**Hand-over after the visit to the hospital cleaning contractor**

They clean wards, schools and offices at night and are short of staff. They want a driverless indoor robot that fogs rooms with disinfectant mist and trails a dry dust mop on the same round. The liquid is dilute hydrogen peroxide or hypochlorous acid, and its mist attacks zinc.

What they need:
- 200 robots a year.
- 16 L of liquid, fogged at 2 L/h in droplets under 10 microns, so that paper stays dry.
- 4 hours on a charge.
- One person must be able to fill it from a jug, with the opening no higher than 850 mm, and empty it into a bucket without power.
- No wider than 620 mm. It must turn round on the spot in a 900 mm corridor.
- It is stored under a 1.35 m shelf. Staff want to set the height of the mist by hand over at least 150 mm.
- At most 60 kg empty, for two people to lift into a van.
- 0.7 m/s between rooms. It must climb 5 degree ramps when full, stand on them with the power off, cross 5 mm door sills and never go over a stair edge.
- If it dies in a corridor, a nurse must be able to push it aside.
- A mopped strip at least 400 mm wide.
- It must charge at their existing docks: two level contact bars, 181 and 222 mm above the floor, giving 29.2 V and 8 A.

Our aim is €3,500 for parts and labour, with at most €25,000 of tooling for the whole robot. The maker builds small batches of service machines in sheet metal and plastic. Two fitters do the assembly, and there is no shop for welding frames.

**Design reasoning**

**What the brief adds up to**

I allow 50 kg for the empty robot, so it weighs 66 kg full.
- Ramp: 66 × 9.81 × sin 5° = 56 N along the slope.
- Fog: 16 L at 2 L/h lasts about 8 hours, which is two charges.
- Energy: about 241 W for 4 hours is 964 Wh.

**1. Turn about the middle**

Two driven wheels stand on the centre line of a round body, 400 mm apart. Driving at the rear, 146 mm back, would swing the bumper round a circle of 2 × (291 + 146) = 874 mm. That leaves 13 mm a side in the corridor. With the axle in the middle, the mop sweeps the largest circle, about 780 mm. The skirt is 552 mm across.

**2. Liquid above the boards, battery below**

From the floor up come battery, electronics, tank, mist chamber and deck. A tank at the bottom would keep drips off the boards, but could not drain into a bucket by gravity. It would also leave the empty robot without ballast. So the 8.6 kg battery lies on the base plate, and the tank's floor is 339 mm up, above the rear door's sill.

The price is liquid over electronics. A drip tray lies under the tank, with a weep hole behind the boards. A funnel round the drain ends below the electronics shelf. Only the welded drain fitting pierces the tank below the liquid.

**3. Fog from ultrasonic discs**

Nozzles fine enough for 10 microns need a compressor and clog. Discs at 1.7 MHz make droplets of about 3 microns (0.34 of the surface wavelength). A bought four-disc atomiser gives 2 L/h for 120 W.
- A pump lifts liquid into a 200 mm PVC chamber. A standpipe holds the level 30 mm above the atomiser's case and returns the excess.
- A float ball in the standpipe's foot shuts when the tank is full, so an overfill shows in the filler neck.
- A blower draws air through the right flank by a closed duct, so none passes the boards. At an estimated 5 L/s, the four outlets of 263 mm² give 4.7 m/s.

**4. A mast held by its own seal**

A motor lift costs money, and a clamp needs a second hand. The 66 mm mast slides on a fixed 50 mm riser. One 54 × 3 O-ring, squeezed 12% in grease, seals in the fog. Its friction, estimated at 25 N, holds a mast that weighs about 5 N. Travel is 200 mm. At full height a bush in the mast's foot meets the seal head; bush and head then guide the mast over 71 mm.

**5. Wheels that keep their grip**

Hub motors need no gearbox, belt or separate bearings, which serves the price. Each is rated at 4.7 N m. The full ramp with a start at 0.5 m/s² asks (56 + 33) / 2 × 0.0825 = 3.7 N m. The rated torque leaves 114 - 89 = 25 N for rolling and the mop's drag, and the peak of 12 N m covers more.

Rigid drive wheels among castors would lose contact on uneven floors. Four swivel castors, bolted to the base, therefore carry most of the weight, and each drive wheel hangs on a sprung trailing arm. The spring gives 52 × 210 / 155 = 70 N at the tyre, and wheel and arm add about 35 N. The ramp then needs a grip of 56 / 210 = 0.27, or 89 / 210 = 0.42 at that start. The wheel can fall 10 mm. After rising 2.7 mm it meets a rubber buffer and props a leaning robot.

Two of the castors stand in front, 150 mm apart. With a single one there, about 80 N at deck height would tip the empty robot over a front corner. On an uneven floor one of the four may hang free, while the springs keep both drive wheels down.

**6. Brakes that close without power**

Two 5 N m brakes give 2 × 5 / 0.0825 = 121 N, twice the ramp's pull. From 0.7 m/s, with 0.15 s to react, the full robot stops in 0.105 + 0.134 = 0.24 m. Braking unloads each tyre by about 18 N, so this needs a friction of 61 / (105 - 18) = 0.7. Two lasers look for stair edges 0.40 m ahead of the front castors' wheels, or 0.36 m while these still lead after reversing. No sensor looks behind the mop. The controller therefore backs the robot at 0.08 m/s, and only along the straight run that it has just driven: by half that run, and by 0.08 × 2.5 = 0.20 m at most. A turn, the stop button, a thrown brake lever or a switch-on ends the run, except the run into a dock where the robot still stands. To turn there, the mop needs 390 - 291 = 99 mm. A latching lever on each brake, just under the hem, frees a dead robot.

**7. A mop that presses by its weight**

Springs would take load off the castors. Two hinged arms and a cross rod let the 464 mm mop follow the floor. The plate's front lip, bent up 30 degrees, leaves the cloth's soft edge room to bend up at sills.

**8. A bolted frame and a loose-fitting shell**

With no frame welding, four sawn posts stand on a 6.35 mm steel base plate, and three bent shelves tie them together. An injection tool for a 700 mm shell would use up the tooling money, and laminating by hand would use up the fitters. Rotomoulding gives skirt, body and collar in one 5 mm HDPE piece. Its height scatters, so the four lower screws alone fix it. Pins in its top rails slide 4 mm either way in the posts.

**Supply, cables and hoses**
- The 25.6 V, 40 Ah battery holds 1,024 Wh.
- Two brass strips meet the dock's bars. Diodes keep them dead away from it.
- The stop button cuts drive, pump, blower and atomiser, and closes the brakes.
- Looms are tied to the posts. Door leads cross at the hinges with slack, and leads to doors, shell and deck part at in-line connectors.
- The plugs at the boards are not drawn. Each has a spare pole, blocked at a place that no other plug of its size shares, so it fits its own socket alone. A mark would not prevent a mix-up, which could upset the stop circuit. The motor driver is ordered with its sockets keyed in the same way.
- The drain hose is stowed in a fork behind the rear door.

**Bought:** hub motors with brakes, castors, battery, motor driver, computer, converter, atomiser, pump, blower, lidar, camera, sonars, lasers, bumper, switches and lamps.

**Making**
- Shell and tank: rotomoulded HDPE, with rounded creases; openings are routed or drilled afterwards.
- Doors and drip tray: vacuum-formed ABS, with draft.
- Shelves, brackets, battery tray and mop arms: laser-cut and bent steel. Base plate, deck and rails: laser cut flat.
- Swing arms, clevises and mop hangers: milled aluminium.
- Chamber, riser, mast and pipes: PVC plate and tube, which need no tool and stand the liquid.
- Bezels, duct, funnel and spray hub: PA12 printed from powder.
- Spray arms: injection-moulded ABS; 800 a year justify one small tool.
- Screws: stainless.
- The body is open at its hem, so mist from the room gets inside, and no part is zinc or zinc-coated. Shelves, brackets, battery tray and straps are painted, with the holes for press nuts masked. The brake magnets are nickel-plated. Castor stems, axle clamps, rivet nuts, door hinges and key switch are stainless.
- Stainless 304 yields at about 210 MPa, which is enough. With the full robot's 647 N on one tyre, 44 mm outside its arm, the pivot screw bends with about 10 N m, or 100 MPa. The spring bolt is pulled by 647 × 155 / 210 = 478 N, and pushed aside by 41 N on a ramp taken crosswise: about 65 MPa in its thread. The axle clamp's screws take 1.2 N m each, which bends it to about 160 MPa and holds 25 N m against the motor's peak of 12.

**Assembly**
1. Fit castors, brackets, hangers and drive units to the base.
2. Add posts, lidar and battery.
3. Fit the electronics shelf, then the tank shelf with its funnel, then the tank.
4. Fit the upper shelf, chamber, pump and hoses.
5. Lower the dressed shell over the frame, then fit deck, filler and mast.
6. Hang the doors on loose pins, then fit the mop.

**Service:** strainer, air filter and brake levers are reached from outside, and the drain through the rear door. The atomiser can be cleaned with mast, deck and chamber lid off. To replace it, or the battery, pump or boards, the shell must come off too.

**Check against the brief**
- 200 a year: the processes suit it, but whether two fitters can build four a week has to be worked out.
- 16 L: held, to the foot of the fill pipe, but not all fogged; the gauge already reads full at 15 L, about half a litre stays under the suction tube, and 0.6 L round the atomiser's case. If the buyer means 16 L of fog, the tank must be about 11 mm taller.
- 2 L/h in droplets under 10 microns: the atomiser is rated for 2 L/h, but what leaves the outlets, and whether paper stays dry, is to be tested.
- 4 hours: only just, on estimated loads and with a new battery, 1,024 / 241 = 4.2 h. Worn to 80% it gives 3.4 h, a miss: it must hold 964 / 0.8 = 1,205 Wh, or 47 Ah.
- Filling height: met, 758 mm at the cap. Emptying without power: met, with the tank's floor 339 - 276 = 63 mm above the sill.
- Width: met, 552 mm. Turning: met, about 780 mm.
- Storage height: met, 1,198 mm with the mast down. Mist height: met, 200 mm of travel, with the hand on the mast itself; a pull at the end of one arm may jam it near the top, so a grip must be marked on the mast.
- Mass: met by estimate, 50 kg; to be weighed.
- Speed: met, 0.7 / 0.0825 = 8.5 rad/s against the motors' 150 / 4.7 = 32. Driving and holding on the ramp: met by calculation. Its crest is to be tested: the drive wheels would have to rise over 7 mm there, and have 2.7 mm before the buffers.
- 5 mm sills: to be tested, since the wheels rise only 2.7 mm before the buffers. Over the last 2.3 mm they must lift the robot itself. From a standstill the full robot's rear castors ask 232 × 0.75 = 174 N, a grip of about 0.66, which a damp floor lacks. For crest and sills the arms need 8 mm of free rise and the castors larger wheels, with the tipping worked out anew.
- Stair edges: forwards, 0.24 m against at least 0.36 m by calculation, and about 0.30 m on a damp floor; to be tested. An edge at under about 20 degrees to the heading can reach a tyre, 222 mm out, before the robot stops: the lasers look only 97 mm out, and must look wider. In reverse: met by calculation, since the robot backs 0.20 m at most, and only where it has just come at least twice as far forwards; the controller's limit is to be tested too.
- Pushing a dead robot: possible once both levers are thrown, but the push isn't shown. It must be measured, and stay below the 70 N that can tip the robot.
- Mopped strip: met, 464 mm.
- Docks: heights met, with strips centred at 181 and 222 mm. They lie up to 36 mm behind the bumper's front, so whether the bars reach them is to be tested. The buyer must first say how far the bars stand out; if under 36 mm, the strips must come forward. 29.2 V and 8 A: met, with 8 cells × 3.65 V and a 10 A fuse.
- Cost and tooling: not costed; €3,500 and €25,000 stay open until parts, labour and tools are quoted. Hub motors, the rotomoulded shell, formed doors and untooled small parts serve them.

**Weak spots**
- The empty robot can be tipped. Its centre of mass is estimated over the axle, 260 mm up. Over a front corner it takes a push at deck height of 50 × 9.81 × 157 / 750 = 103 N, or about 79 N if someone also leans on the deck's edge there with 300 N. Backwards it takes about 98 N, but only 70 N while the rear castors still point forward after reversing, and then next to nothing with 300 N on the deck's rear edge. After a lean of 9 to 13 degrees the mop's arms meet their stops and should prop the robot, which is to be tested. The lean on the deck stays open: fixed props behind the rear castors must be added.
- Mist from the room reaches the painted steel, which rusts where it is scratched and must be inspected. The charging strips and their studs are brass, which is about 30% zinc, so the mist can attack them too, and they must be inspected as well. For release both must change to stainless steel.
- The tank has no hatch and can only be rinsed.
The tests named here and in the check against the brief must be passed before release.

design.py (build123d, millimetres) builds the pieces and their assembly, and ends with product, the parts list, where each made piece names the folder of its shop programs. Its other words: bodies: what moves as one, the first standing still; joins: how the copies of a body hold; joints: a tree, each at 0 in the pose drawn; stops: copies that meet at the end of a range; rolls: how it runs on the floor; springs: their two ends; cables: drawn only; order: each copy with the way it comes from, and how far; show: about six seconds of the product at work; along: threaded on before the wire is fixed; slings: cloth or cord fast to two bodies; carries: the load of its use; yearly: how many are made in a year; spec: the ratings, loads, sizes and flows of such a product; drives: what moves each axis; tools: tool points with their payload. Part 1 of 5:

FILE: design.py
"""Mobile mist disinfection robot with a trailing dust mop. It drives toward +y."""
import math
from functools import cache, partial

from build123d import *


UP = (Align.CENTER, Align.CENTER, Align.MIN)
DOWN = (Align.CENTER, Align.CENTER, Align.MAX)
SIDES = (1, -1)
FRONT, REAR = 0, 180  # what belongs to the rear is drawn facing +y, and turned round
CLEARANCE = {3: 3.4, 4: 4.5, 5: 5.5, 6: 6.6, 8: 9, 10: 11}  # ISO 273 medium
GLUE_PLAY, PRINT_PLAY = 0.3, 0.6  # across a cemented seat for raw tube, and across a bonded seat in a printed piece
PITCH = {2.5: 0.45, 3: 0.5, 4: 0.7, 5: 0.8, 6: 1, 8: 1.25, 10: 1.5}
CLINCH_HOLE = {3: 4.2, 4: 5.4, 5: 6.4, 6: 8.7}

# Shell
WALL, CREASE = 5, 2.5  # the powder rounds every crease inside the moulding
HEM_Z, HEM_R, SKIRT_DRAFT = 44, 276, 3
HEM_WASTE = 12  # the moulding's closed foot, which is routed off
SHOULDER_Z, SHOULDER_EDGE = 172, 4
BODY_Z, BODY_R, BODY_DRAFT = 197, 252, 4
DECK_Z, TOP_EDGE = 750, 5
COLLAR_Z, COLLAR_Y, COLLAR_R, COLLAR_EDGE = 686, -37, 212, 14
DIP, DIP_HALF, DIP_SLOPE, DIP_ROOT = 28, 90, 36, 3  # the shoulder drops in front of the charging strips
GROOVE_Z, GROOVE_H, GROOVE_Y, GROOVE_R, GROOVE_LIP = 90, 41, 224, 419, 3  # the lidar's groove; its back is an arc
BAY_W, BAY_H, BAY_Y, BAY_Z = 88, 39, 182, 91
POCKETS = {FRONT: (133, 188, 38.5), REAR: (113, 206, 33)}  # inner wall, back wall, bearing of the outer wall
POCKET_SCREW_X, POCKET_SCREW_Z = {FRONT: 141, REAR: 125}, 184.5
NOTCH_Z, NOTCH_HALF, NOTCH_FLARE = 89, 141, 23
LIGHT_Z, LIGHT_W, LIGHT_DEPTH, LIGHT_HALF = 679, 6, 2, 111
LIGHT_CUTTER = 100  # the groove runs out to the disc cutter's radius
INLET_Z, INLET_HOLE, INLET_BORE, INLET_MOUTH, INLET_PROUD, INLET_DEEP = 633, 44, 41, 45, 2.5, 7
DISC_D, DISC_CAP_D, DISC_PCD = 60, 40, 52  # flank inserts and charging socket
GRILLE_D, GRILLE_PROUD, GRILLE_T = 38, 5, 1.5
GRILLE_HOLE, GRILLE_PITCH, GRILLE_FIELD = 2.2, 3, 34
STRIP, STRIP_CORNER, STRIP_T, STRIP_Z, STRIP_STUDS = (82, 22), 3, 3.04, (222, 181), 24
STRIP_BEND, INSULATOR_T, INSULATOR_RIM, INSULATOR_HOLE, STUD_HOLE = 254, 2, 1, 7, 5.5
BUMPER_Z, BUMPER_H, BUMPER_R, BUMPER_HALF, BUMPER_SCREWS, BUMPER_LEAD = 68, 22, 291, 41, (-36, -12, 12, 36), -24
LIDAR_Y, LIDAR_D, LIDAR_H, LIDAR_SCREWS = 226, 76, 38, [(x, y) for x in (-28, 28) for y in (-28, -4)]
LIDAR_PLAY, LIDAR_NOTCH = 3, (14, 168, 105)  # the shell lifts off over the lidar; width, back and top of the notch for its lead
LEAD_HOLE, PLUG_HOLE = 8, (14, 8)  # for crimped contacts before their housing goes on, and for a USB-C plug

# Doors
DOORS = {FRONT: (254, 547, 39), REAR: (262, 560, 33.8)}  # bottom, top, and half the angle that they span
DOOR_T, DOOR_CORNER, DOOR_GAP = 3, 16, 2
REBATE, REBATE_ROOT, LAND, END_LAND = 7, 3.5, 22, 14
HINGE_IN, HINGE_L, HINGE_FROM_END, HINGE_SCREWS, DOOR_SWING = 3, 25, 53, [(-11, -17.5), (-11, 17.5)], 100
HINGE_PROUD = 1.8  # the pins drop in past the skin, with the door shut
HINGE_BLOCK, HINGE_BLOCK_X, LEAF_SCREWS = (18, 54, 11), -35, 14
STAY_Z, STAY_IN, STAY_D, STAY_EYE = 440, 12, 2.5, (9, 1)  # STAY_IN: degrees from the free edge
ANCHOR, ANCHOR_LUG, STAY_RING = (26, 36, 9), (12, 4, 4), (14, 1.5)  # pad and depth of the eye; the lug's width, thickness and hole; mean diameter and wire
DOOR_NUT_HOLE, DOOR_BACK = 6, DOOR_T + 0.15  # what bears on a door's free side allows for its scatter
DOOR_SCREW_IN, DOOR_SCREW_FROM_END = 3.4, 17  # degrees from the free edge; mm from top and bottom
CAMERA_HOOD = (225, 505, 35, 62)  # y and z of the sensor face's upper edge, its length, and the slope of the floor
CAMERA_HOOD_W, CAMERA_HOOD_FLARE, CAMERA, CAMERA_DEEP, CAMERA_SCREWS = 94, 32, (82, 20), 20, 45
LASER_HOOD = (204, 405, 27, 44)
LASER_HOOD_W, LASER_X, LASER = 38, 97, (28, 16)
HOOD_ROOT, HOOD_RIM = 3.5, 4  # one sheet thickness
WINDOW_PLAY = 0.6
# Oval bezels: height above the floor, face, spigot, wall, lens holes, lens diameter, screw spacing
FRONT_SONAR = (376, (84, 34), (66, 24), DOOR_T, (-16, 16), 16, 57)
REAR_SONAR = (225, (98, 40), (66, 24), WALL, (-16, 16), 16, 57)
FILL_LIGHT = (301, (70, 42), (54, 34), DOOR_T, (0,), 29, 43)
BEZEL_PROUD, BEZEL_PLAY = 3, 1.6
PANEL_Z, PANEL, PANEL_R, PANEL_T, PANEL_DEPTH, PANEL_ROOT = 331, (127, 93), 12, 1.52, 10, 2
DISPLAY, DISPLAY_BODY, DISPLAY_Y = (53, 37), (48, 32), 14
BUTTON_Y, BUTTON_PITCH, BUTTON_HOLES = -25, 40, (16.2, 19.2, 19.2)  # stop, start, key
SOCKET_Z, SOCKET_DEPTH, SOCKET_HOLE = 420, 2.5, 30

# Deck
DECK_T, DECK_FRONT_R, DECK_REAR_R, RECESS_PLAY, LEDGE = 2.66, 200, 199, 0.5, 14
DECK_SCREW_R, DECK_SCREW_BEARINGS = 191.5, (37, 93, 143)
RAIL_SCREW_BEARINGS = (60, 122)  # under the deck, they keep the rails on the shell
BEACON_Y, BEACON_D, BEACON_HOLE = 156, 40, 22.3
DECK_SEAL_T, DECK_SEAL_FITTED, DECK_HOLE = 1, 0.7, 64  # the hole passes over the mast bush
DECK_TOP = DECK_Z + DECK_SEAL_FITTED
FILLER_Y, FILLER_D, FILLER_T, FILLER_PCD, FILLER_BARREL, FILLER_DEEP = -165, 73, 5, 61, 48, 45
CAP_D, CAP_T, CAP_SEAT, CAP_PIN_HOLES = 45, 5, 1, 30
CAP_THREAD, CAP_PITCH, CAP_THREAD_L, STRAINER_SEAT, FILLER_THROAT = 36, 2, 12, -24, 28

# Mast and head
MAST_D, MAST_BORE, MAST_TOP, MAST_LIFT = 66, 60, 1063, 200
RISER_D, RISER_WALL, RISER_SOCKET, RISER_SLEEVE = 50, 3, 9, (75, 49, 45)
MAST_THREAD, MAST_PITCH, MAST_BUSH_L, MAST_BUSH_BORE, MAST_BUSH_PCD = 62, 1.5, 16, RISER_D + 0.6, 55.5
MAST_SEAT_D, MAST_SEAT_L, MAST_RELIEF_D, MAST_RELIEF_L = 63.5, 1.5, 60, 4.5  # the seat of the bush's collar, and its thread's run-out
RISER_TOP = DECK_TOP + MAST_BUSH_L + MAST_LIFT
SEAL_HEAD_D, SEAL_HEAD_L, SEAL_SPIGOT, SEAL_BORE = 59.4, 55, 15, 39  # the mast's tube is sized on its bore, to 0.2
SEAL_GROOVE_Z, SEAL_GROOVE_D, SEAL_GROOVE_W = 45, 54.7, 4.15  # an O-ring 54 x 3 in silicone grease, squeezed 12%: 25 N moves the 5 N mast
HUB_H, HUB_DOME, HUB_SPIGOT = 38, 9, 15
ARM_RISE, ARM_START_R, ARM_START_Z, ARM_L, ARM_IN, ARM_WALL = 30, 58, 1090, 206, 18, 1.6
ARM_ROOT, ARM_TIP, SOCKET_WALL = (43, 16), (35, 12), 2

MOP_PIVOT_Y, MOP_AXIS_Z, MOP_ROD_Y, MOP_ROD_Z = -222, 38, -271, 31
MOP_ARM_X, MOP_ARM_T, MOP_ARM_TOP, MOP_FLANGE, MOP_FLANGE_Y = 135, 2.66, 64, 22, (-269, -319)
MOP_ROD_D, MOP_ROD_STOCK, MOP_ROD_L, MOP_ROD_THREAD, JOURNAL = 8, 7.938, 304, 28, (12, 20)
HANGER_W, HANGER_FRONT, HANGER_NOSE, HANGER_SCREWS_Y = 19, -180, 9, (-186, -211)
MOP_SLEEVE_D, MOP_SLEEVE_L, MOP_STOP_D, MOP_STOP_L, MOP_PLAY = 8, 4, 4, 24, 0.4
MOP_STOP_R, MOP_DROP, MOP_LIFT, MOP_ROCK = 23, 16, 18, (-13.4, 17.8)

MOP_TILT, MOP_ROD_H = 15, 8
CLOTH, CLOTH_T, TAPE_T = (232, 33, -115, 312), 10, 2  # half width, front, rear, radius of the rear edge
MOP_PLATE, MOP_PLATE_T, MOP_LIP, MOP_LIP_ANGLE, MOP_CORNERS = (228, 17, -112, 309), 3.04, 16, 30, (28, 15)
MOP_POCKET, MOP_POCKET_X, MOP_POCKET_DEPTH, MOP_POCKET_BEVEL = (-3, -89, 310), ((15, 131), (172, 220)), 1.2, 1
MOP_BLOCK, MOP_BLOCK_X, MOP_BLOCK_Y, MOP_BLOCK_SCREWS = (27, 60, 2 * MOP_ROD_H), 152.5, -20, [(0, -19), (0, -3)]
MOP_LINK, MOP_LINK_Y, MOP_LINK_SCREWS = (26, 44, 2 * MOP_ROD_H), -14, [(-6.5, -10), (6.5, -10)]
MOP_BLOCK_CORNER, MOP_BLOCK_BORE, MOP_LINK_BORE = 3, JOURNAL[0] + 0.2, MOP_ROD_D + 0.3
MOP_TAPE, MOP_TAPE_Y = (300, 25), (4, -52)

# Chassis
BASE_Z, BASE_T, BASE_R, BASE_REAR = 61, 6.35, 268, -232  # its rim backs the skirt in a knock, before the brackets yield
BASE_TOP = BASE_Z + BASE_T
CASTORS = ((75, 206), (-75, 206), (167, -146), (-167, -146))  # the rear ones just swivel clear of skirt and mop
CASTOR_TURN = 90
CASTOR_D, CASTOR_W, CASTOR_WHEEL_W, CASTOR_TRAIL, CASTOR_STEM = 50, 48, 16.5, 19, 15
POST, POST_X, POST_Y = 19.05, 125, (128, -148)
DOWEL, POST_DOWEL = (3, 12), (-5.5, -5.5)
RAIL_T, RAIL_W, RAIL_END, RAIL_PIN = 4.76, 44, 105, (8, 24)
RAIL_FLOAT = 4  # the rails' pins slide in the posts, so the shell may be this much shorter or longer
RAIL_Z = DECK_Z - WALL - RAIL_T
POST_L = RAIL_Z - RAIL_FLOAT - BASE_TOP
LIDAR_FOOT_L, LIDAR_Z = 44, BASE_TOP + POST
WHEEL_WINDOW = (174, 227, 88)  # from x, to x, half length
AXLE_WINDOW, BRAKE_WINDOW, ARM_WINDOW = (128, 34), (249, 48), (141, 125)  # how far each reaches in x and y
SHELF_T, SHELF_FLANGE, SHELF_SCREW, SHELF_REAR, SHELF_FRONT = 1.9, 24, 14, -158, 158
SHELF_PLAY = 0.1  # a side; the posts spring in by this
SHELF_HALF = POST_X - POST / 2 - SHELF_PLAY
LOWER_SHELF_Z, TANK_SHELF_Z, UPPER_SHELF_Z = 210, 335, 520  # the outside of each web
BRACKET_T, BRACKET_W, BRACKET_FOOT, BRACKET_HOLES, BRACKET_H, BRACKET_PLAY = 2.66, 22, 37, (13.5, 27.5), 127, 1.5
BATTERY, BATTERY_Y, BATTERY_PLAY, TRAY_T, TRAY_LIP, TRAY_W = (180, 280, 130), 26, 0.5, 1.52, 30, 222  # with the shell off, the tray slides out between the rear posts
BATTERY_LEADS, BATTERY_LEAD_Z = ((24, 19), (66, 11)), 70  # x and gland size: power and data
STRAP_W, STRAP_PITCH, STRAP_FOAM, STRAP_GAP = 30, (206, 170), 3, 2

# Drive
WHEEL_D, WHEEL_W, TRACK, AXLE_D, AXLE_FLAT, AXLE_L = 165, 45, 400, 16, 6, 64
# The driver is set to this top speed, in mm/s. With 0.15 s to react, the brakes then stop the full robot in 0.24 m, or 0.30 on a damp floor, and the
# drop lasers look 0.40 ahead of the front castors. Within 0.3 m of an obstacle or the dock it creeps at 0.08 m/s, and stops in 8 of the bumper's 9 mm.
# It backs at that creep too, by half the straight run just driven and 0.2 m at most, since nothing looks for an edge behind it
TOP_SPEED = 700
# The pivot lies low and far ahead, so that a newton of traction changes the tyre's load by 0.3 N only
SWING_X, SWING_W, SWING_PIVOT, SWING_BOSS = 156, 24.5, (155, -36.5), 11  # y and z count from the axle
SWING_SEAT, SWING_NECK, SWING_TOP, SWING_TAIL, SWING_TAIL_Z, SWING_SLOT = 26, 36, 18, -72, 4, (19, 10.8)
SWING_DROP, SWING_RISE, PIVOT_D, PIVOT_L, BUSH_D, BUSH_L, BUSH_FLANGE = 3.7, 1, 10, 50, 12, 10, (18, 1)
CLAMP_L, CLAMP_T, CLAMP_GAP, CLAMP_SCREWS = 44, 6.35, 0.3, (12, 27)
CLEVIS_GAP, CLEVIS_ENDS, CLEVIS_THROAT, CLEVIS_UNDER = 26.8, (-22, 33), 15, 10  # from the pivot
CLEVIS_PITCH, CLEVIS_BOLTS_Y, CLEVIS_DOWEL_Y = 38.5, (-16, 25), 6
# Each spring gives 52 N, which puts 105 N on its tyre: grip for a 5 degree ramp with the tank full, and three fifths of the empty weight left on the castors
SPRING_Y, SPRING_D, SPRING_WIRE, SPRING_COILS, SPRING_FREE, SPRING_BOLT_L = -55, 26, 2, 8, 101, 120
SPRING_CAP_D, SPRING_CAP_T, SPIGOT_D, SPIGOT_L, STOP_PAD_D, STOP_PAD_T = 28, 4, 15, 56.5, 20, 5
BUFFER_D, BUFFER_BORE, BUFFER_L, BUFFER_WASHER = 25, 9.5, 20, (30, 2.5)  # it grips the bolt, under an ISO 7093 washer
SPRING_FITTED = BASE_TOP + SPRING_BOLT_L - BUFFER_WASHER[1] - BUFFER_L - SPRING_CAP_T - WHEEL_D / 2 - SWING_TOP

# Tank
TANK_R, TANK_Y, TANK_FRONT, TANK_H, TANK_WALL, TANK_EDGE, TANK_CLEAR = 194, -10, 150, 174, 4, 12, 6
BEAD_R, BEAD_DEPTH, BEAD_X, BEAD_L = 20, 3, 95, 130  # they stiffen the tank's top and floor
NICHE_R, NICHE_DEPTH, NICHE_H, NICHE_EDGE = 80, 28, 85, 14  # in its back, for the charging socket's terminals and the bend of their lead
DRIP_T, DRIP_H, DRIP_PLAY, WEEP, WEEP_D = 2.4, 14, 1.5, (-20, -191), 8
MAT, MAT_T, MAT_COLLAR = (200, 280), 2, 42
TANK_Z = TANK_SHELF_Z + DRIP_T + MAT_T
TANK_TOP = TANK_Z + TANK_H
DRAIN, DRAIN_BORE, BUNG_D, DRIP_HOLE = (-68, -160), 10, 28, 32  # the whole flange lies on the flat of the tank's floor
DRAIN_LOOP, DRAIN_END, HOSE_FORK = (-62, -213, 127), (-62, -202, 532), (24, 9)  # the stowed hose's foot and end; its fork's width and mouth
FUNNEL_D, FUNNEL_WALL, FUNNEL_Z, SPOUT_D, SPOUT_BACK = 44, 2, (286, 250, 206), 22, 11  # heights: rim, throat, and the spout's end under the electronics shelf
SPOUT_SLOT = (14, 28)  # width and height, in the spout's back
FUNNEL_EARS, FUNNEL_EAR_D = [(side * 27, 12) for side in SIDES], 10
SUCTION, TUBE_D, TUBE_WALL, HOSE_D, HOSE_BEND, HOSE_LAP = (-148, 70), 8, 1, 12, 20, 12
FILL_D, FILL_WALL, FILL_SOCKET, GROMMET_RIM, PIPE_DIP, PIPE_LEAD_IN = 32, 2, 14, 3, 14, (1, 2.5)
PROBE, PROBE_LEVELS, SWITCH_D = (141, -82), (30, 150), 12  # heights in the tank: empty and full
PAD, PAD_T, PAD_Y = (160, 30), 10, (75, -115)

# Mist chamber
CHAMBER_D, CHAMBER_WALL, PLATE_W, PLATE_T, PLATE_R, PLATE_SEAT = 200, 4.9, 220, 15, 18, 3
FLOOR_Z, LID_Z, GASKET_T, GASKET_FITTED, TIE_PITCH = UPPER_SHELF_Z + SHELF_T, 700, 2, 1.6, 184
CELL_Z = FLOOR_Z + PLATE_T - PLATE_SEAT
CHAMBER_H = LID_Z + PLATE_SEAT - GASKET_FITTED - CELL_Z
ATOMISER, ATOMISER_SCREWS, LIQUID_DEPTH = (104, 88, 32), 120, 62
OVERFLOW, OVERFLOW_D, OVERFLOW_WALL, BLEED_D = (0, -72), 20, 4, 1.5
FLOAT_D, FLOAT_ROOM, FLOAT_PIN, FLOAT_PIN_Z = 14, (16.5, 32), (2, 20), 4.5
BAFFLE_D, BAFFLE_T, BAFFLE_GAP, BAFFLE_PCD = 110, 3, 20, 88
PUMP, PUMP_SCREWS, PUMP_PORTS = (-138, -30, 560), 50, 20
FEED_Z, FEED_Y, FEED_L, FEED_IN = 620, 60, 29, 8
AIR_Z, AIR_HOLE, BLOWER, BLOWER_R, BLOWER_H, BLOWER_EARS = 668, 32, (158, -21), 37, 30, ((-30, -30), (30, 30))
BLOWER_EYE, INTAKE_D, INTAKE_GAP, INTAKE_L, INTAKE_SEAL, FILTER_T = 48, 50, 13, 60, (70, 6), 5  # the gap counts from the skin
INTAKE_RIM = 9.4  # under the skin: the duct's rim follows the shell's curve, so its seal is squeezed by a quarter all round
CELL_SWITCH, CELL_LEAD, ATOMISER_LEAD_D = (25, 584), (0, 660), 5  # bearing and height in the chamber's wall

# Electronics on the lower shelf: middle, size, screw pattern
DRIVER = ((-30, -6), (150, 97, 31), (140, 70))
COMPUTER = ((-42, 102), (130, 100, 42), (120, 76))
CONVERTER = ((84, -104), (46, 80, 22), (30, 70))
POWER_BOARD = ((-28, -108), (156, 90), (146, 60))
CONTROL_BOARD = ((69, 100), (80, 108), (72, 100))
BOARD_T, BOARD_CORNER, STANDOFF_L, UNIT_FOOT, UNIT_PLUG_H = 1.6, 2, 10, 2.5, 3
DRIVER_PLUGS = {"supply": (-30, -36), "left motor": (-52, 6), "right motor": (52, 6), "signal": (0, 36), "brakes": (-5, -36), "stop": (20, -36)}
COMPUTER_PLUGS = {"camera": (-40, 22), "speaker": (5, 22), "lidar": (40, 22), "driver": (-15, -36), "supply": (15, -36), "control": (42, -22), "battery": (-42, -22)}
CONVERTER_PLUGS = {"in": (0, -18), "computer": (-11, 18), "control": (11, 18)}
POWER_PLUGS = {"battery": (52, -34), "drive": (-45, 33), "mist": (-36, -5), "logic": (58, 35), "key": (70, 4), "stop": (70, 18), "start": (41, 38), "bumper": (30, 38),
               "brakes": (-62, 38), "control": (-72, 5.25), "strips": (-58, -17), "socket": (-32, -17)}
LOOM_ROOM, LOOM_TIE_Z, DOOR_CLIP_Z, DOOR_CLIP, LEAD_CLIP_Y = 6, (370, 490), 445, (27, 6, 12), 11.5
DOOR_BIGHT_Z, SWITCH_LEAD_RUN = 465, 20  # the top of the slack in the doors' leads; their straight run behind the switches
LOOM_PLUG, LEAD_PLUG, PLUG_L, DOOR_PLUG_Z, TOP_PLUG_Z = (12, 19), (8, 8), 26, 307, (672, 622)  # in-line connectors: height and width
CHARGE_PLUG, CHARGE_PLUG_X = (8, 14), (-24, 80)  # the strips and the socket have connectors of their own, for 8 A
FUSE_PEGS, FUSE_PEG_D = ((26, -34), (-26, 22)), 2.4  # the holders of the main and drive fuses
CONTROL_PLUGS = {"tank level": (-8, 47), "chamber level": (6, 47), "blower": (34, 36), "light strip": (34, 25),
                 "beacon": (34, 14), "pump": (34, 3), "fill light": (34, -8), "power": (34, -26.5), "atomiser": (20, -46), "mist": (1, -46), "logic": (-21, -47),
                 "front sensors": (-34, 35), "computer": (-34, 19), "display": (-34, 3), "rear sonar": (-34, -13), "start": (-34, -28)}


def sin(degrees):
    return math.sin(math.radians(degrees))


def cos(degrees):
    return math.cos(math.radians(degrees))


def tan(degrees):
    return math.tan(math.radians(degrees))


def grid(pitch, middle=(0, 0)):
    return [(middle[0] + i * pitch[0] / 2, middle[1] + j * pitch[1] / 2) for i in SIDES for j in SIDES]


def ring(diameter, count, start=0):
    return [(diameter / 2 * cos(start + 360 * k / count), diameter / 2 * sin(start + 360 * k / count)) for k in range(count)]


def seat(point, axis):
    return Location(Plane(point, z_dir=axis))


def body_r(z):
    return BODY_R - (z - BODY_Z) * tan(BODY_DRAFT)


def skirt_r(z):
    return HEM_R - (z - HEM_Z) * tan(SKIRT_DRAFT)


def on_cone(radius, draft, bearing, z, out=0):
    """A place on a cone, with z outward and y up the slope. Bearings run from the front toward +x."""
    normal = Vector(sin(bearing) * cos(draft), cos(bearing) * cos(draft), sin(draft))
    origin = Vector(radius * sin(bearing), radius * cos(bearing), z) + normal * out
    return Location(Plane(origin, (-cos(bearing), sin(bearing), 0), normal))


def on_body(bearing, z, out=0):
    return on_cone(body_r(z), BODY_DRAFT, bearing, z, out)


def on_skirt(bearing, z, out=0):
    return on_cone(skirt_r(z), SKIRT_DRAFT, bearing, z, out)


def on_chamber(bearing, z, out=0):
    return on_cone(CHAMBER_D / 2, 0, bearing, z, out)


def facing(turn):
    """The upright plane through the robot's axis that looks at the front or the rear."""
    return Plane((0, 0, 0), (-cos(turn), 0, 0), (0, cos(turn), 0))


def rounded(width, height, radius):
    with BuildSketch() as sketch:
        RectangleRounded(width, height, radius)
    return sketch.sketch


def stadium(width, height):
    with BuildSketch() as sketch:
        SlotOverall(width, height)
    return sketch.sketch


def turned(*profile):
    """A solid of revolution about z, from corners (radius, z)."""
    with BuildPart() as part:
        with BuildSketch(Plane.XZ):
            Polygon(*profile, align=None)
        revolve(axis=Axis.Z)
    return part.part


def tube(d, bore, length, z=0):
    return turned((bore / 2, z), (d / 2, z), (d / 2, z + length), (bore / 2, z + length))


def bent(t, *corners):
    """The section of a bent sheet. The metal lies left of the path, and the inside radius is one thickness."""
    path = [Vector(corner) for corner in corners]
    lefts = [Vector(0, 0, 1).cross(b - a).normalized() for a, b in zip(path, path[1:])]
    other = [point + offset * t for point, offset in zip(path, [lefts[0], *(a + b for a, b in zip(lefts, lefts[1:])), lefts[-1]])]
    with BuildSketch() as section:
        Polygon(*path, *other[::-1], align=None)
        for k in range(1, len(path) - 1):
            outside, inside = (path[k], other[k]) if lefts[k - 1].cross(lefts[k]).Z > 0 else (other[k], path[k])
            fillet(section.vertices().sort_by_distance(outside)[0], 2 * t)
            fillet(section.vertices().sort_by_distance(inside)[0], t)
    return section.sketch


def tapped(d, depth):
    """A blind tapped hole down from z = 0, with its core drilled two pitches further."""
    core, floor = (d - PITCH[d]) / 2, -depth - 2 * PITCH[d]
    return turned((0, 0), (d / 2, 0), (d / 2, -depth), (core, -depth), (core, floor), (0, floor))


def countersunk(d, depth):
    """A clearance hole for an ISO 10642 head that lies flush at z = 0."""
    head, hole = 1.12 * d, CLEARANCE[d] / 2
    return turned((0, 0), (head, 0), (hole, hole - head), (hole, -depth), (0, -depth))


def bore(d, depth, above=1):
    return turned((0, above), (d / 2, above), (d / 2, -depth), (0, -depth))


# ---------------------------------------------------------------- shell, doors and deck

def skin_band(low, high, inner, outer, half):
    """A patch between two cones that lie parallel to the body's skin, centred on the front."""
    with BuildPart() as band:
        with BuildSketch(Plane.YZ.rotated((0, 0, -half))):
            Polygon(*[(body_r(z) + out / cos(BODY_DRAFT), z) for z, out in ((low, inner), (low, outer), (high, outer), (high, inner))], align=None)
        revolve(axis=Axis.Z, revolution_arc=2 * half)
    return band.part


def under_skin(z, inner, outer):
    """The layer of the body between two depths, for a fitting whose origin lies on the skin at height z."""
    return on_body(0, z).inverse() * skin_band(z - 50, z + 50, inner, outer, 25)


def shell_turned(inset):
    """Skirt, shoulder and body."""
    foot = HEM_Z - HEM_WASTE
    with BuildPart() as part:
        with BuildSketch(Plane.XZ) as profile:
            Polygon((-20, foot), (skirt_r(foot), foot), (skirt_r(SHOULDER_Z), SHOULDER_Z), (BODY_R, BODY_Z), (body_r(DECK_Z), DECK_Z), (-20, DECK_Z), align=None)
            if inset:
                offset(amount=-inset)
            for corner, radius in ((-1, CREASE if inset else TOP_EDGE), (1, SHOULDER_EDGE)):
                fillet(profile.vertices().filter_by(lambda v: v.X > 0).sort_by(Axis.Y)[corner], radius)
            split(bisect_by=Plane.YZ)
        revolve(axis=Axis.Z)
    return part.part


def shell_collar(inset):
    low, high = COLLAR_Z + inset, DECK_Z - inset
    with BuildPart() as collar:
        with BuildSketch(Plane.XZ.offset(-COLLAR_Y)) as profile:
            Polygon((0, low), *[(COLLAR_R - inset + (DECK_Z - z) * tan(BODY_DRAFT), z) for z in (low, high)], (0, high), align=None)
            for end, radius in ((0, COLLAR_EDGE - inset), (-1, CREASE if inset else TOP_EDGE)):
                fillet(profile.vertices().filter_by(lambda v: v.X > 0).sort_by(Axis.Y)[end], radius)
        revolve(axis=Axis((0, COLLAR_Y, 0), (0, 0, 1)))
    return collar.part


def collar_bevel():
    """The inside of the wall bends round the edge where the collar meets the body."""
    flat = COLLAR_R + (DECK_Z - COLLAR_Z) * tan(BODY_DRAFT) - COLLAR_EDGE * tan(45 + BODY_DRAFT / 2)
    radius = body_r(COLLAR_Z)
    with BuildPart() as bevel:
        for bearing in range(105, 256, 5):
            beyond = math.hypot(radius * sin(bearing), radius * cos(bearing) - COLLAR_Y) - flat
            slope = math.degrees(math.asin(max(beyond, 0) / COLLAR_EDGE))
            half = 47 - slope / 2
            end = Vector(2 * cos(slope), WALL + 0.3).rotate(Axis.Z, -half)
            corner = Pos(radius, COLLAR_Z + COLLAR_EDGE * (1 - cos(slope))) * Rot(0, 0, 90 - half)
            with BuildSketch(Plane(Plane.YZ.rotated((0, 0, -bearing)).location * corner)):
                with BuildLine():
                    ThreePointArc((-end.X, end.Y), (0, WALL + 0.15 - 0.8 * cos(min(5 * slope, 90))), end)
                    Polyline(end, (0, 2 * WALL), (-end.X, end.Y))
                make_face()
        loft()
    return bevel.part


def shell_dip(inset):
    """What the shoulder loses at the front."""
    knee, waist = SHOULDER_Z - DIP, BODY_Z - DIP
    run = (skirt_r(knee) - body_r(waist)) / (waist - knee)
    with BuildPart() as dip:
        with BuildSketch(Plane.YZ.rotated((0, 0, -45))) as profile:
            Polygon((body_r(waist), waist), (skirt_r(knee) + 10 * run, knee - 10), (320, knee - 10), (320, BODY_Z), (BODY_R, BODY_Z), align=None)
            fillet(profile.vertices().sort_by(Axis.X)[1], DIP_ROOT + 1)
        revolve(axis=Axis.Z, revolution_arc=90)
        with BuildSketch(Plane.XZ):
            with Locations((0, knee - 20)):
                Trapezoid(2 * (DIP_HALF + 70 * tan(DIP_SLOPE)), 90, 90 - DIP_SLOPE, rotation=180, align=(Align.CENTER, Align.MAX))
        extrude(amount=-320, mode=Mode.INTERSECT)
        fillet(dip.edges(Select.NEW).filter_by(lambda e: knee - 9 < e.center().Z < BODY_Z - 1 and e.center().Y < 280), DIP_ROOT)
        if inset:
            offset(amount=inset)
    return dip.part


def shell_groove(inset):
    with BuildPart() as groove:
        with BuildSketch(Plane.YZ.rotated((0, 0, -45))):
            with Locations((GROOVE_R - inset, GROOVE_Z + GROOVE_H / 2)):
                SlotOverall(140, GROOVE_H + 2 * inset, align=(Align.MIN, Align.CENTER))
        revolve(axis=Axis.Z, revolution_arc=90)
    return Pos(0, GROOVE_Y - GROOVE_R, 0) * groove.part


def shell_bay(inset):
    with BuildPart() as bay:
        with Locations((0, BAY_Y - inset, BAY_Z - inset)):
            Box(BAY_W + 2 * inset, 120, BAY_H + 2 * inset, align=(Align.CENTER, Align.MIN, Align.MIN))
        fillet(bay.edges(), 2 + inset)
    return bay.part


def shell_pocket(turn, inset):
    """A screw pocket in the shoulder."""
    inner, back, bearing = POCKETS[turn]
    with BuildPart() as pocket:
        with BuildSketch(Plane.XY.offset(SHOULDER_Z)):
            Polygon((inner, back), (back * tan(bearing), back), (260 * tan(bearing), 260), (inner, 260), align=None)  # the inner wall lies along the mould's pull
        extrude(amount=BODY_Z - SHOULDER_Z)
        fillet(pocket.edges(), 3)
        if inset:
            offset(amount=inset)
    return pocket.part


def light_groove():
    """What a disc cutter sweeps."""
    with BuildPart() as groove:
        with BuildSketch(Plane.XY.offset(LIGHT_Z)):
            SlotArc(Edge.make_circle(body_r(LIGHT_Z) - LIGHT_DEPTH + LIGHT_CUTTER / 2, start_angle=90 - LIGHT_HALF, end_angle=90 + LIGHT_HALF), LIGHT_CUTTER)
        extrude(amount=LIGHT_W / 2, both=True)
    return groove.part


def door_patch(turn, grow, wider, inner, outer):
    """The door's outline, grown all round and wider at its sides, between two depths."""
    low, high, half = DOORS[turn]
    with BuildPart() as patch:
        add(skin_band(low - grow, high + grow, inner, outer, half + math.degrees((grow + wider) / body_r((low + high) / 2))))
        fillet(patch.edges().filter_by(GeomType.LINE).sort_by(SortBy.LENGTH)[:4], DOOR_CORNER + grow + wider)
    return patch.part


def shell_rebate(turn, inset):
    with BuildPart() as rebate:
        add(door_patch(turn, DOOR_GAP + inset, 1.4 + 0.08 * inset, -REBATE - inset, 10))
        fillet(rebate.faces().filter_by(GeomType.CONE).sort_by(SortBy.AREA)[0].edges(), REBATE_ROOT + inset)
    return rebate.part


@cache
def shell_form(inset):
    """The moulding as one solid; with an inset of one wall, the room inside it."""
    with BuildPart() as form:
        add(shell_turned(inset))
        add(shell_groove(inset), mode=Mode.SUBTRACT)
        fillet(form.edges(Select.NEW), CREASE if inset else GROOVE_LIP)
        hollows = [shell_dip(1.02 * inset), shell_bay(inset)]
        for turn in DOORS:
            pocket = shell_pocket(turn, inset)
            hollows += [Rot(0, 0, turn) * hollow for hollow in (pocket, pocket.mirror(Plane.YZ), shell_rebate(turn, inset))]
        for hollow in hollows:
            add(hollow, mode=Mode.SUBTRACT)
            if inset:
                fillet(form.edges(Select.NEW), CREASE)
        add(shell_collar(inset))
        if inset:
            add(collar_bevel())
    return form.part


def deck_outline(grow):
    """Two arcs and their tangents."""
    front, rear = DECK_FRONT_R + grow, DECK_REAR_R + grow
    lean = math.degrees(math.asin((rear - front) / -COLLAR_Y))
    a, b = (front * cos(lean), front * sin(lean)), (rear * cos(lean), COLLAR_Y + rear * sin(lean))
    with BuildSketch() as outline:
        with BuildLine():
            ThreePointArc(a, (0, front), (-a[0], a[1]))
            Line((-a[0], a[1]), (-b[0], b[1]))
            ThreePointArc((-b[0], b[1]), (0, COLLAR_Y - rear), b)
            Line(b, a)
        make_face()
    return outline.sketch


def door_outline(turn, side_in=0, end_in=0, depth=0):
    """The door's outline, or that of the opening under it, as seen from in front."""
    low, high, half = DOORS[turn]
    side = [((body_r(z) - depth) * sin(half) - side_in * cos(half), z) for z in (low + end_in, high - end_in)]
    with BuildSketch() as outline:
        Polygon(*side, *[(-x, z) for x, z in side[::-1]], align=None)
        fillet(outline.vertices(), DOOR_CORNER)
    return outline.sketch


def notch_outline():
    foot = HEM_Z - HEM_WASTE - 8
    flare = (NOTCH_Z - foot) * tan(NOTCH_FLARE)
    with BuildSketch() as outline:
        Polygon((NOTCH_HALF + flare, foot), (NOTCH_HALF, NOTCH_Z), (-NOTCH_HALF, NOTCH_Z), (-NOTCH_HALF - flare, foot), align=None)
        fillet(outline.vertices(), 5)
    return outline.sketch


def lidar_outline(grow=0):
    with BuildSketch() as outline:
        Circle(LIDAR_D / 2 + grow)
        Rectangle(LIDAR_D + 2 * grow, LIDAR_D / 2 + grow, align=(Align.CENTER, Align.MAX))
        fillet(outline.vertices().group_by(Axis.Y)[0], 6 + grow)
    return outline.sketch


def lidar_window():
    """The opening in the bay's floor, with the notch in its back wall."""
    width, back, _ = LIDAR_NOTCH
    with BuildSketch() as window:
        with Locations((0, LIDAR_Y)):
            add(lidar_outline(LIDAR_PLAY))
        with Locations((0, (LIDAR_Y + back) / 2)):
            SlotOverall(LIDAR_Y - back, width, rotation=90)
    return window.sketch


def bezel_opening(oval):
    z, _, spigot, *_ = oval
    with BuildSketch() as opening:
        with Locations((0, z)):
            SlotOverall(spigot[0] + BEZEL_PLAY, spigot[1] + BEZEL_PLAY)
    return opening.sketch


def hinge_places(turn):
    """On the skin, just inside the door's edge, with y along the pin."""
    low, high, half = DOORS[turn]
    bearing = math.degrees(HINGE_IN / body_r((low + high) / 2)) - half
    return [on_body(bearing, z) for z in (low + HINGE_FROM_END, high - HINGE_FROM_END)]


def door_screw_places(turn):
    low, high, half = DOORS[turn]
    return [on_body(half - DOOR_SCREW_IN, z) for z in (low + DOOR_SCREW_FROM_END, high - DOOR_SCREW_FROM_END)]


def on_curve(x, y, radius, out):
    """A place on an upright cylinder that touches the plane z = 0 along y."""
    return Pos(0, y, -radius) * Rot(0, math.degrees(x / radius), 0) * Pos(0, 0, radius + out)


def both_doors(places):
    return [Rot(0, 0, turn) * place for turn in DOORS for place in places(turn)]


HINGE_R = body_r(480)
DECK_SCREWS, RAIL_SCREWS = ([(side * DECK_SCREW_R * sin(a), (COLLAR_Y if a > 90 else 0) + DECK_SCREW_R * cos(a)) for a in bearings for side in SIDES]
                            for bearings in (DECK_SCREW_BEARINGS, RAIL_SCREW_BEARINGS))
RAIL_SCREW_PLACES = [Pos(x, y, DECK_Z - DECK_T) for x, y in RAIL_SCREWS]
HINGE_SCREW_PLACES = [hinge * on_curve(x, y, HINGE_R, -REBATE) for hinge in both_doors(hinge_places) for x, y in HINGE_SCREWS]
HINGE_BLOCK_PLACE = on_curve(HINGE_BLOCK_X, 0, HINGE_R, -DOOR_T - HINGE_BLOCK[2])  # from a hinge to the seat of its door leaf
DOOR_NUT_PLACES = [place * Pos(0, 0, -REBATE) for place in both_doors(door_screw_places)]
POCKET_PLACES = [Rot(0, 0, turn) * seat((side * POCKET_SCREW_X[turn], POCKETS[turn][1], POCKET_SCREW_Z), (0, 1, 0)) for turn in DOORS for side in SIDES]
INLET_PLACES = [on_body(side * 90, INLET_Z) for side in SIDES]
INLET_SCREW_PLACES = [inlet * Pos(x, y, 0) for inlet in INLET_PLACES for x, y in ring(DISC_PCD, 4)]
STUD_PLACES = [on_body(0, z) * on_curve(side * STRIP_STUDS / 2, 0, STRIP_BEND, 0) for z in STRIP_Z for side in SIDES]
BUMPER_SCREW_PLACES = [on_skirt(bearing, BUMPER_Z) for bearing in BUMPER_SCREWS]
LEAD_PLACES = [on_skirt(BUMPER_LEAD, BUMPER_Z), on_body(-100, LIGHT_Z, -LIGHT_DEPTH)]  # bumper, light strip
SHELL_HOLES = [(1.7, INLET_SCREW_PLACES), (CLEARANCE[3], HINGE_SCREW_PLACES), (CLEARANCE[4], BUMPER_SCREW_PLACES),
               (CLEARANCE[4], [Pos(x, y, DECK_Z - DECK_T) for x, y in DECK_SCREWS]), (CLEARANCE[5], POCKET_PLACES), (STUD_HOLE, STUD_PLACES), (DOOR_NUT_HOLE, DOOR_NUT_PLACES),
               (LEAD_HOLE, LEAD_PLACES[:1]), (LIGHT_W - 2, LEAD_PLACES[1:]), (INLET_HOLE, INLET_PLACES)]
SHELL_HOLE_DEPTH = WALL + 4


@cache
def make_shell():
    with BuildPart() as shell:
        add(shell_form(0))
        add(shell_form(WALL), mode=Mode.SUBTRACT)
        split(bisect_by=Plane.XY.offset(HEM_Z))
        add(light_groove(), mode=Mode.SUBTRACT)
        top = Plane.XY.offset(DECK_Z)
        extrude(top * deck_outline(RECESS_PLAY), -DECK_T, mode=Mode.SUBTRACT)
        extrude(top * deck_outline(-LEDGE), -2 * WALL, mode=Mode.SUBTRACT)
        for turn in DOORS:
            extrude(facing(turn) * door_outline(turn, LAND, END_LAND, REBATE), HEM_R, mode=Mode.SUBTRACT)
        extrude(facing(REAR) * notch_outline(), HEM_R + 10, mode=Mode.SUBTRACT)
        extrude(facing(REAR) * bezel_opening(REAR_SONAR), HEM_R, mode=Mode.SUBTRACT)
        extrude(Plane.XY.offset(HEM_Z) * lidar_window(), LIDAR_NOTCH[2] - HEM_Z, mode=Mode.SUBTRACT)
        add([place * bore(d, SHELL_HOLE_DEPTH) for d, places in SHELL_HOLES for place in places], mode=Mode.SUBTRACT)
        add([place * countersunk(3, WALL) for place in RAIL_SCREW_PLACES], mode=Mode.SUBTRACT)
    return shell.part


def hood_face(hood, x=0):
    """The middle of a hood's sensor face, with z the way that the sensor looks: 45 degrees down."""
    y, z, length, _ = hood
    return Location(Plane((x, y - length / 2 * cos(45), z - length / 2 * sin(45)), (-1, 0, 0), (0, 1, -1)))


def door_hood(hood, x, width, flare, inset):
    y, z, length, slope = hood
    root = (y - length * cos(45), z - length * sin(45))
    with BuildPart() as recess:
        with BuildSketch(Plane.YZ):
            Polygon((260, z + (260 - y) * tan(3)), (y, z), root, (260, root[1] - (260 - root[0]) * tan(slope)), align=None)
        extrude(amount=200, both=True)
        with BuildSketch(Plane(hood_face(hood, x) * Rot(90, 0, 0))):
            Polygon(*[(side * (width / 2 + v * tan(flare)), v) for side, v in ((1, -30), (1, 150), (-1, 150), (-1, -30))], align=None)
        extrude(amount=150, both=True, mode=Mode.INTERSECT)
        fillet(recess.edges().filter_by(lambda e: e.center().Y < 259), HOOD_ROOT)
        if inset:
            offset(amount=inset)
    return recess.part


def panel_recess(inset):
    with BuildPart() as recess:
        with BuildSketch(Plane(on_body(0, PANEL_Z, -PANEL_DEPTH))):
            RectangleRounded(PANEL[0] + 2 * PANEL_ROOT, PANEL[1] + 2 * PANEL_ROOT, PANEL_R + PANEL_ROOT)
        extrude(amount=20, taper=-4)
        fillet(recess.faces().sort_by(Axis.Y)[0].edges(), PANEL_ROOT)
        if inset:
            offset(amount=inset)
    return recess.part


@cache
def door_form(turn, inset):
    """All that lies behind a door's skin."""
    low, high, _ = DOORS[turn]
    with BuildPart() as form:
        add(skin_band(low - 20, high + 20, -110, -inset, 70))
        if turn == FRONT:
            for hood in ((CAMERA_HOOD, 0, CAMERA_HOOD_W, CAMERA_HOOD_FLARE), *((LASER_HOOD, side * LASER_X, LASER_HOOD_W, 4) for side in SIDES)):
                add(door_hood(*hood, inset), mode=Mode.SUBTRACT)
                fillet(form.edges(Select.NEW), HOOD_RIM - 0.8 * inset)
        else:
            add(panel_recess(inset), mode=Mode.SUBTRACT)
            with Locations(on_body(0, SOCKET_Z, -SOCKET_DEPTH - inset)):
                Cone(DISC_D / 2 + 0.5 + inset / 2, DISC_D / 2 + 10.5 + inset / 2, 10, align=UP, mode=Mode.SUBTRACT)
    return form.part


def hinge_notches(turn):
    """Room for the knuckles in the door's edge, as seen from in front of it."""
    with BuildSketch() as notches:
        for place in hinge_places(turn):
            corner = (place * Pos(-7, 0, 0)).position
            with Locations(Pos(-corner.X, corner.Z) * Rot(0, 0, BODY_DRAFT * sin(DOORS[turn][2]))):
                RectangleRounded(20, HINGE_L + 3, 2.5, align=(Align.MIN, Align.CENTER))
    return notches.sketch


def door_blank(turn):
    with BuildPart() as blank:
        add(door_form(turn, 0))
        add(door_form(turn, DOOR_T), mode=Mode.SUBTRACT)
        extrude(facing(FRONT) * door_outline(turn), 300, mode=Mode.INTERSECT)
        extrude(facing(FRONT) * hinge_notches(turn), 300, mode=Mode.SUBTRACT)
    return blank.part


def sensor_windows():
    camera = stadium(CAMERA[0] + WINDOW_PLAY, CAMERA[1] + WINDOW_PLAY)
    laser = rounded(LASER[0] + WINDOW_PLAY, LASER[1] + WINDOW_PLAY, 3.3)
    return [(hood_face(CAMERA_HOOD), camera), *[(hood_face(LASER_HOOD, side * LASER_X), laser) for side in SIDES]]


def display_opening():
    middle = (PANEL_PLACE * Pos(0, DISPLAY_Y, -DOOR_T / 2)).position
    with BuildSketch() as opening:
        with Locations((0, middle.Z)):
            RectangleRounded(DISPLAY_BODY[0] + 3, DISPLAY_BODY[1] + 3, 2.5)
    return opening.sketch


PANEL_PLACE, SOCKET_PLACE = on_body(0, PANEL_Z, -PANEL_DEPTH), on_body(0, SOCKET_Z, -SOCKET_DEPTH)
BUTTONS = [((k - 1) * BUTTON_PITCH, BUTTON_Y) for k in range(3)]

SOCKET_SCREW_PLACES = [SOCKET_PLACE * Pos(x, y, 0) for x, y in ring(DISC_PCD, 4, 45)]
DOOR_HOLES = {FRONT: [(CLEARANCE[4], door_screw_places(FRONT))],
              REAR: [(2.9, SOCKET_SCREW_PLACES), (CLEARANCE[4], door_screw_places(REAR)), (SOCKET_HOLE, [SOCKET_PLACE]),
                     *[(math.ceil(d), [PANEL_PLACE * Pos(*at)]) for d, at in zip(BUTTON_HOLES, BUTTONS)]]}


@cache
def make_front_door():
    windows = sensor_windows()
    with BuildPart() as door:
        add(door_blank(FRONT))
        for place, window in windows:
            extrude(place * Pos(0, 0, 1) * window, -DOOR_T - 2, mode=Mode.SUBTRACT)
        for oval in (FRONT_SONAR, FILL_LIGHT):
            extrude(facing(FRONT) * bezel_opening(oval), 300, mode=Mode.SUBTRACT)
        add([place * bore(d, DOOR_T + 1) for d, places in DOOR_HOLES[FRONT] for place in places], mode=Mode.SUBTRACT)
    return door.part


@cache
def make_rear_door():
    with BuildPart() as door:
        add(door_blank(REAR))
        extrude(facing(FRONT) * display_opening(), 300, mode=Mode.SUBTRACT)
        add([place * bore(d, DOOR_T + 1) for d, places in DOOR_HOLES[REAR] for place in places], mode=Mode.SUBTRACT)
    return door.part


@cache
def make_door_seal(turn):
    """Foam tape along top, free edge and bottom, against drips and rattle; the body is open at its hem, so it need not be tight."""
    with BuildPart() as seal:
        add(door_patch(turn, -2, 0, -DOOR_T - 6, -DOOR_T))
        add(door_patch(turn, -10, 0, -20, 0), mode=Mode.SUBTRACT)
        split(bisect_by=Plane.YZ.offset(hinge_places(turn)[1].position.X + 25))
    return seal.part


@cache
def make_control_panel():
    with BuildPart() as panel:
        with BuildSketch():
            RectangleRounded(*PANEL, PANEL_R)
            with Locations((0, DISPLAY_Y)):
                RectangleRounded(DISPLAY_BODY[0] + 0.4, DISPLAY_BODY[1] + 0.4, 1, mode=Mode.SUBTRACT)
            for d, at in zip(BUTTON_HOLES, BUTTONS):
                with Locations(at):
                    Circle(d / 2, mode=Mode.SUBTRACT)
        extrude(amount=PANEL_T)
    return panel.part


def bezel_depth(oval):
    """Where the sensor's flange lies: it reaches 5 past the spigot, and its ends bear on the hollow wall."""
    z, _, spigot, wall, *_ = oval
    radius, reach = body_r(z) - wall, spigot[0] / 2 + 5
    return round(wall + radius - math.sqrt(radius ** 2 - reach ** 2) + 0.05, 1)


def bezel(oval):
    z, face, spigot, wall, lenses, lens_d, screws = oval
    back = -bezel_depth(oval)
    with BuildPart() as part:
        with BuildSketch(Plane.XY.offset(-10)):
            SlotOverall(*face)
        extrude(amount=20)
        add(under_skin(z, 0, BEZEL_PROUD), mode=Mode.INTERSECT)
        fillet(part.faces().filter_by(GeomType.CONE).sort_by(Axis.Z)[-1].edges(), 1.5)
        with BuildSketch(Plane.XY.offset(back)):
            SlotOverall(*spigot)
        extrude(amount=0.3 - back)
        add([Pos(x, 0, BEZEL_PROUD) * bore(lens_d + 0.5, 20) for x in lenses], mode=Mode.SUBTRACT)
        add([seat((side * screws / 2, 0, back), (0, 0, -1)) * bore(1.7, 6) for side in SIDES], mode=Mode.SUBTRACT)
    return part.part


@cache
def make_front_sonar_bezel():
    return bezel(FRONT_SONAR)


@cache
def make_rear_sonar_bezel():
    return bezel(REAR_SONAR)


@cache
def make_light_bezel():
    return bezel(FILL_LIGHT)


@cache
def make_camera_holder():
    """A bridge behind the camera, bonded to the back of its hood."""
    back, half = -DOOR_T - CAMERA_DEEP, CAMERA[0] / 2 + 3.5
    with BuildPart() as holder:
        with Locations((0, 0, back - 3)):
            Box(2 * half + 20, 16, CAMERA_DEEP + 9, align=UP)
        with Locations((0, 0, back)):
            Box(2 * half, 20, 40, align=UP, mode=Mode.SUBTRACT)
        add(hood_face(CAMERA_HOOD).inverse() * door_hood(CAMERA_HOOD, 0, CAMERA_HOOD_W, CAMERA_HOOD_FLARE, DOOR_T + 0.1), mode=Mode.SUBTRACT)
        add([Pos(side * CAMERA_SCREWS / 2, 0, back) * bore(CLEARANCE[3], 4) for side in SIDES], mode=Mode.SUBTRACT)
        extrude(Pos(0, 0, back) * rounded(*PLUG_HOLE, 2), -4, mode=Mode.SUBTRACT)
    return holder.part


@cache
def make_stay_anchor():
    """A pad and an eye, bonded inside a door; its origin is on the door's skin."""
    (width, t, hole), eye = ANCHOR_LUG, -DOOR_T - ANCHOR[2]
    with BuildPart() as anchor:
        extrude(rounded(*ANCHOR[:2], 5), -DOOR_T - 4)
        with BuildSketch(Plane.YZ):
            with Locations((0, eye)):
                Circle(width / 2)
                Rectangle(width, ANCHOR[2], align=(Align.CENTER, Align.MIN))
                Circle(hole / 2, mode=Mode.SUBTRACT)
        extrude(amount=t / 2, both=True)
        add(under_skin(STAY_Z, -DOOR_T - 0.1, 2), mode=Mode.SUBTRACT)
    return anchor.part


@cache
def make_air_inlet():
    """A flange and a perforated disc with a ring slot between them, 850 mm2 open in all. The right one feeds the blower, and the left one covers the speaker."""
    mouth, throat, disc, under = INLET_MOUTH / 2, INLET_BORE / 2, GRILLE_D / 2, GRILLE_PROUD - GRILLE_T
    legs, lattice = ring(GRILLE_D - 4, 4, 45), [(GRILLE_PITCH * (i + j / 2), GRILLE_PITCH * j * sin(60)) for i in range(-7, 8) for j in range(-7, 8)]
    holes = [hole for hole in lattice if math.hypot(*hole) < GRILLE_FIELD / 2 and min(math.dist(hole, leg) for leg in legs) > GRILLE_HOLE]
    with BuildPart() as inlet:
        add(turned((mouth, INLET_PROUD), (DISC_D / 2 - 1, INLET_PROUD), (DISC_D / 2, INLET_PROUD - 1), (DISC_D / 2, -3), (throat, -3), (throat, -0.5)))
        add(under_skin(INLET_Z, -20, 0), mode=Mode.SUBTRACT)
        add(tube(INLET_HOLE - PRINT_PLAY, INLET_BORE, INLET_DEEP - 0.5, -INLET_DEEP))
        with Locations((0, 0, 0.5)):
            with PolarLocations(disc, 4, 45):
                Box(2 * (mouth - disc), 1.6, INLET_PROUD - 0.7, align=UP)
            with PolarLocations(disc - 2, 4, 45):
                Box(3, 1.6, under, align=UP)
        add(turned((0, GRILLE_PROUD), (disc - 0.6, GRILLE_PROUD), (disc, GRILLE_PROUD - 0.6), (disc, under), (0, under)))
        extrude(Pos(0, 0, under) * circles({GRILLE_HOLE: holes}), GRILLE_T, mode=Mode.SUBTRACT)
        add([Pos(x, y, INLET_PROUD) * bore(2.5, 7) for x, y in ring(DISC_PCD, 4)], mode=Mode.SUBTRACT)
    return inlet.part


def rolled_plate(size, corner, inner, t):
    """A rounded rectangle, rolled to the body's curve; its back lies at z = inner."""
    radius = STRIP_BEND + inner
    with BuildPart() as plate:
        half = math.degrees(size[0] / 2 / (radius + t / 2))
        with BuildSketch(Plane(Pos(0, 0, -STRIP_BEND) * Rot(0, -half, 0) * Rot(0, -90, 0))):
            with Locations((radius, 0)):
                Rectangle(t, size[1], align=(Align.MIN, Align.CENTER))
        revolve(axis=Axis((0, 0, -STRIP_BEND), (0, 1, 0)), revolution_arc=2 * half)
        fillet(plate.edges().filter_by(GeomType.LINE).sort_by(SortBy.LENGTH)[:4], corner)
    return plate.part


@cache
def make_charging_strip():
    return rolled_plate(STRIP, STRIP_CORNER, INSULATOR_T, STRIP_T)


@cache
def make_strip_insulator():
    with BuildPart() as insulator:
        add(rolled_plate([size + 2 * INSULATOR_RIM for size in STRIP], STRIP_CORNER + INSULATOR_RIM, 0, INSULATOR_T))
        add([on_curve(side * STRIP_STUDS / 2, 0, STRIP_BEND, INSULATOR_T) * bore(INSULATOR_HOLE, 4) for side in SIDES], mode=Mode.SUBTRACT)
    return insulator.part


FILLER_SCREWS = ring(FILLER_PCD, 3, -90)


@cache
def make_deck():
    with BuildPart() as deck:
        with BuildSketch():
            add(deck_outline(0))
            for y, d in ((0, DECK_HOLE), (BEACON_Y, BEACON_HOLE), (FILLER_Y, FILLER_BARREL + 0.6)):
                with Locations((0, y)):
                    Circle(d / 2, mode=Mode.SUBTRACT)
            with Locations([(x, FILLER_Y + y) for x, y in FILLER_SCREWS]):
                Circle(CLINCH_HOLE[3] / 2, mode=Mode.SUBTRACT)
        extrude(amount=-DECK_T)
        add([Pos(x, y, 0) * countersunk(3, DECK_T) for x, y in DECK_SCREWS], mode=Mode.SUBTRACT)
    return deck.part


@cache
def make_deck_seal():
    """Spills and condensate run off over the rim."""
    with BuildPart() as seal:
        with BuildSketch():
            add(deck_outline(0))
            add([deck_outline(-LEDGE), circles({CLEARANCE[3]: DECK_SCREWS})], mode=Mode.SUBTRACT)
        extrude(amount=DECK_SEAL_T)
    return seal.part


FILLER_OUTSIDE = [(FILLER_D / 2 - 2, FILLER_T), (FILLER_D / 2, FILLER_T - 2), (FILLER_D / 2, 0), (FILLER_BARREL / 2, 0), (FILLER_BARREL / 2, 1 - FILLER_DEEP), (FILLER_BARREL / 2 - 1, -FILLER_DEEP)]
FILL_SEAT = FILL_D + GLUE_PLAY
FILLER_MOUTH = [(FILL_SEAT / 2 + 1, -FILLER_DEEP), (FILL_SEAT / 2, 1 - FILLER_DEEP), (FILL_SEAT / 2, FILL_SOCKET - FILLER_DEEP), (FILLER_THROAT / 2, FILL_SOCKET - FILLER_DEEP)]
FILLER_THREAD_END, FILLER_CORE = CAP_SEAT - CAP_THREAD_L - 5, CAP_THREAD - CAP_PITCH


@cache
def make_filler_neck():
    mouth = [(FILLER_THROAT / 2, STRAINER_SEAT), (FILLER_CORE / 2, STRAINER_SEAT), (FILLER_CORE / 2, FILLER_THREAD_END), (CAP_THREAD / 2, FILLER_THREAD_END),
             (CAP_THREAD / 2, CAP_SEAT), (CAP_D / 2 + 0.4, CAP_SEAT), (CAP_D / 2 + 0.4, FILLER_T)]
    with BuildPart() as neck:
        add(turned(*FILLER_OUTSIDE, *FILLER_MOUTH, *mouth))
        add([Pos(x, y, FILLER_T) * countersunk(3, FILLER_T) for x, y in FILLER_SCREWS], mode=Mode.SUBTRACT)
    return neck.part


CAP_RELIEF, CAP_WASHER_T, CAP_WASHER_FITTED = (CAP_THREAD - 3, 4.15), 1, 0.8


@cache
def make_filler_cap():
    """Its origin is under the head; two holes take a pin key."""
    with BuildPart() as cap:
        add(turned((0, CAP_T), (CAP_D / 2 - 1, CAP_T), (CAP_D / 2, CAP_T - 1), (CAP_D / 2, 0), (CAP_RELIEF[0] / 2, 0), (CAP_RELIEF[0] / 2, -CAP_RELIEF[1]),
                   (CAP_THREAD / 2, -CAP_RELIEF[1]), (CAP_THREAD / 2, 1.5 - CAP_THREAD_L), (CAP_THREAD / 2 - 1.5, -CAP_THREAD_L), (0, -CAP_THREAD_L)))
        add([Pos(0, side * CAP_PIN_HOLES / 2, CAP_T) * bore(4, 3) for side in SIDES], mode=Mode.SUBTRACT)
    return cap.part


@cache
def make_cap_washer():
    return tube(CAP_D - 1, CAP_THREAD + 0.5, CAP_WASHER_T)


# ---------------------------------------------------------------- mast and head

MAST_CORE, MAST_THREAD_L = MAST_THREAD - MAST_PITCH, MAST_BUSH_L + 3
MAST_LEAD_IN = [(MAST_CORE / 2, MAST_THREAD_L + 3), (MAST_BORE / 2, MAST_THREAD_L + 4)]  # 15 degrees, for the O-ring
MAST_SEAT = [(MAST_SEAT_D / 2, 0), (MAST_SEAT_D / 2, MAST_SEAT_L), (MAST_THREAD / 2, MAST_SEAT_L)]


@cache
def make_mast():
    length = MAST_TOP - DECK_TOP
    return turned((MAST_D / 2, length), (MAST_D / 2, 0), *MAST_SEAT, (MAST_THREAD / 2, MAST_THREAD_L), (MAST_CORE / 2, MAST_THREAD_L),
                  *MAST_LEAD_IN, (MAST_BORE / 2, length))
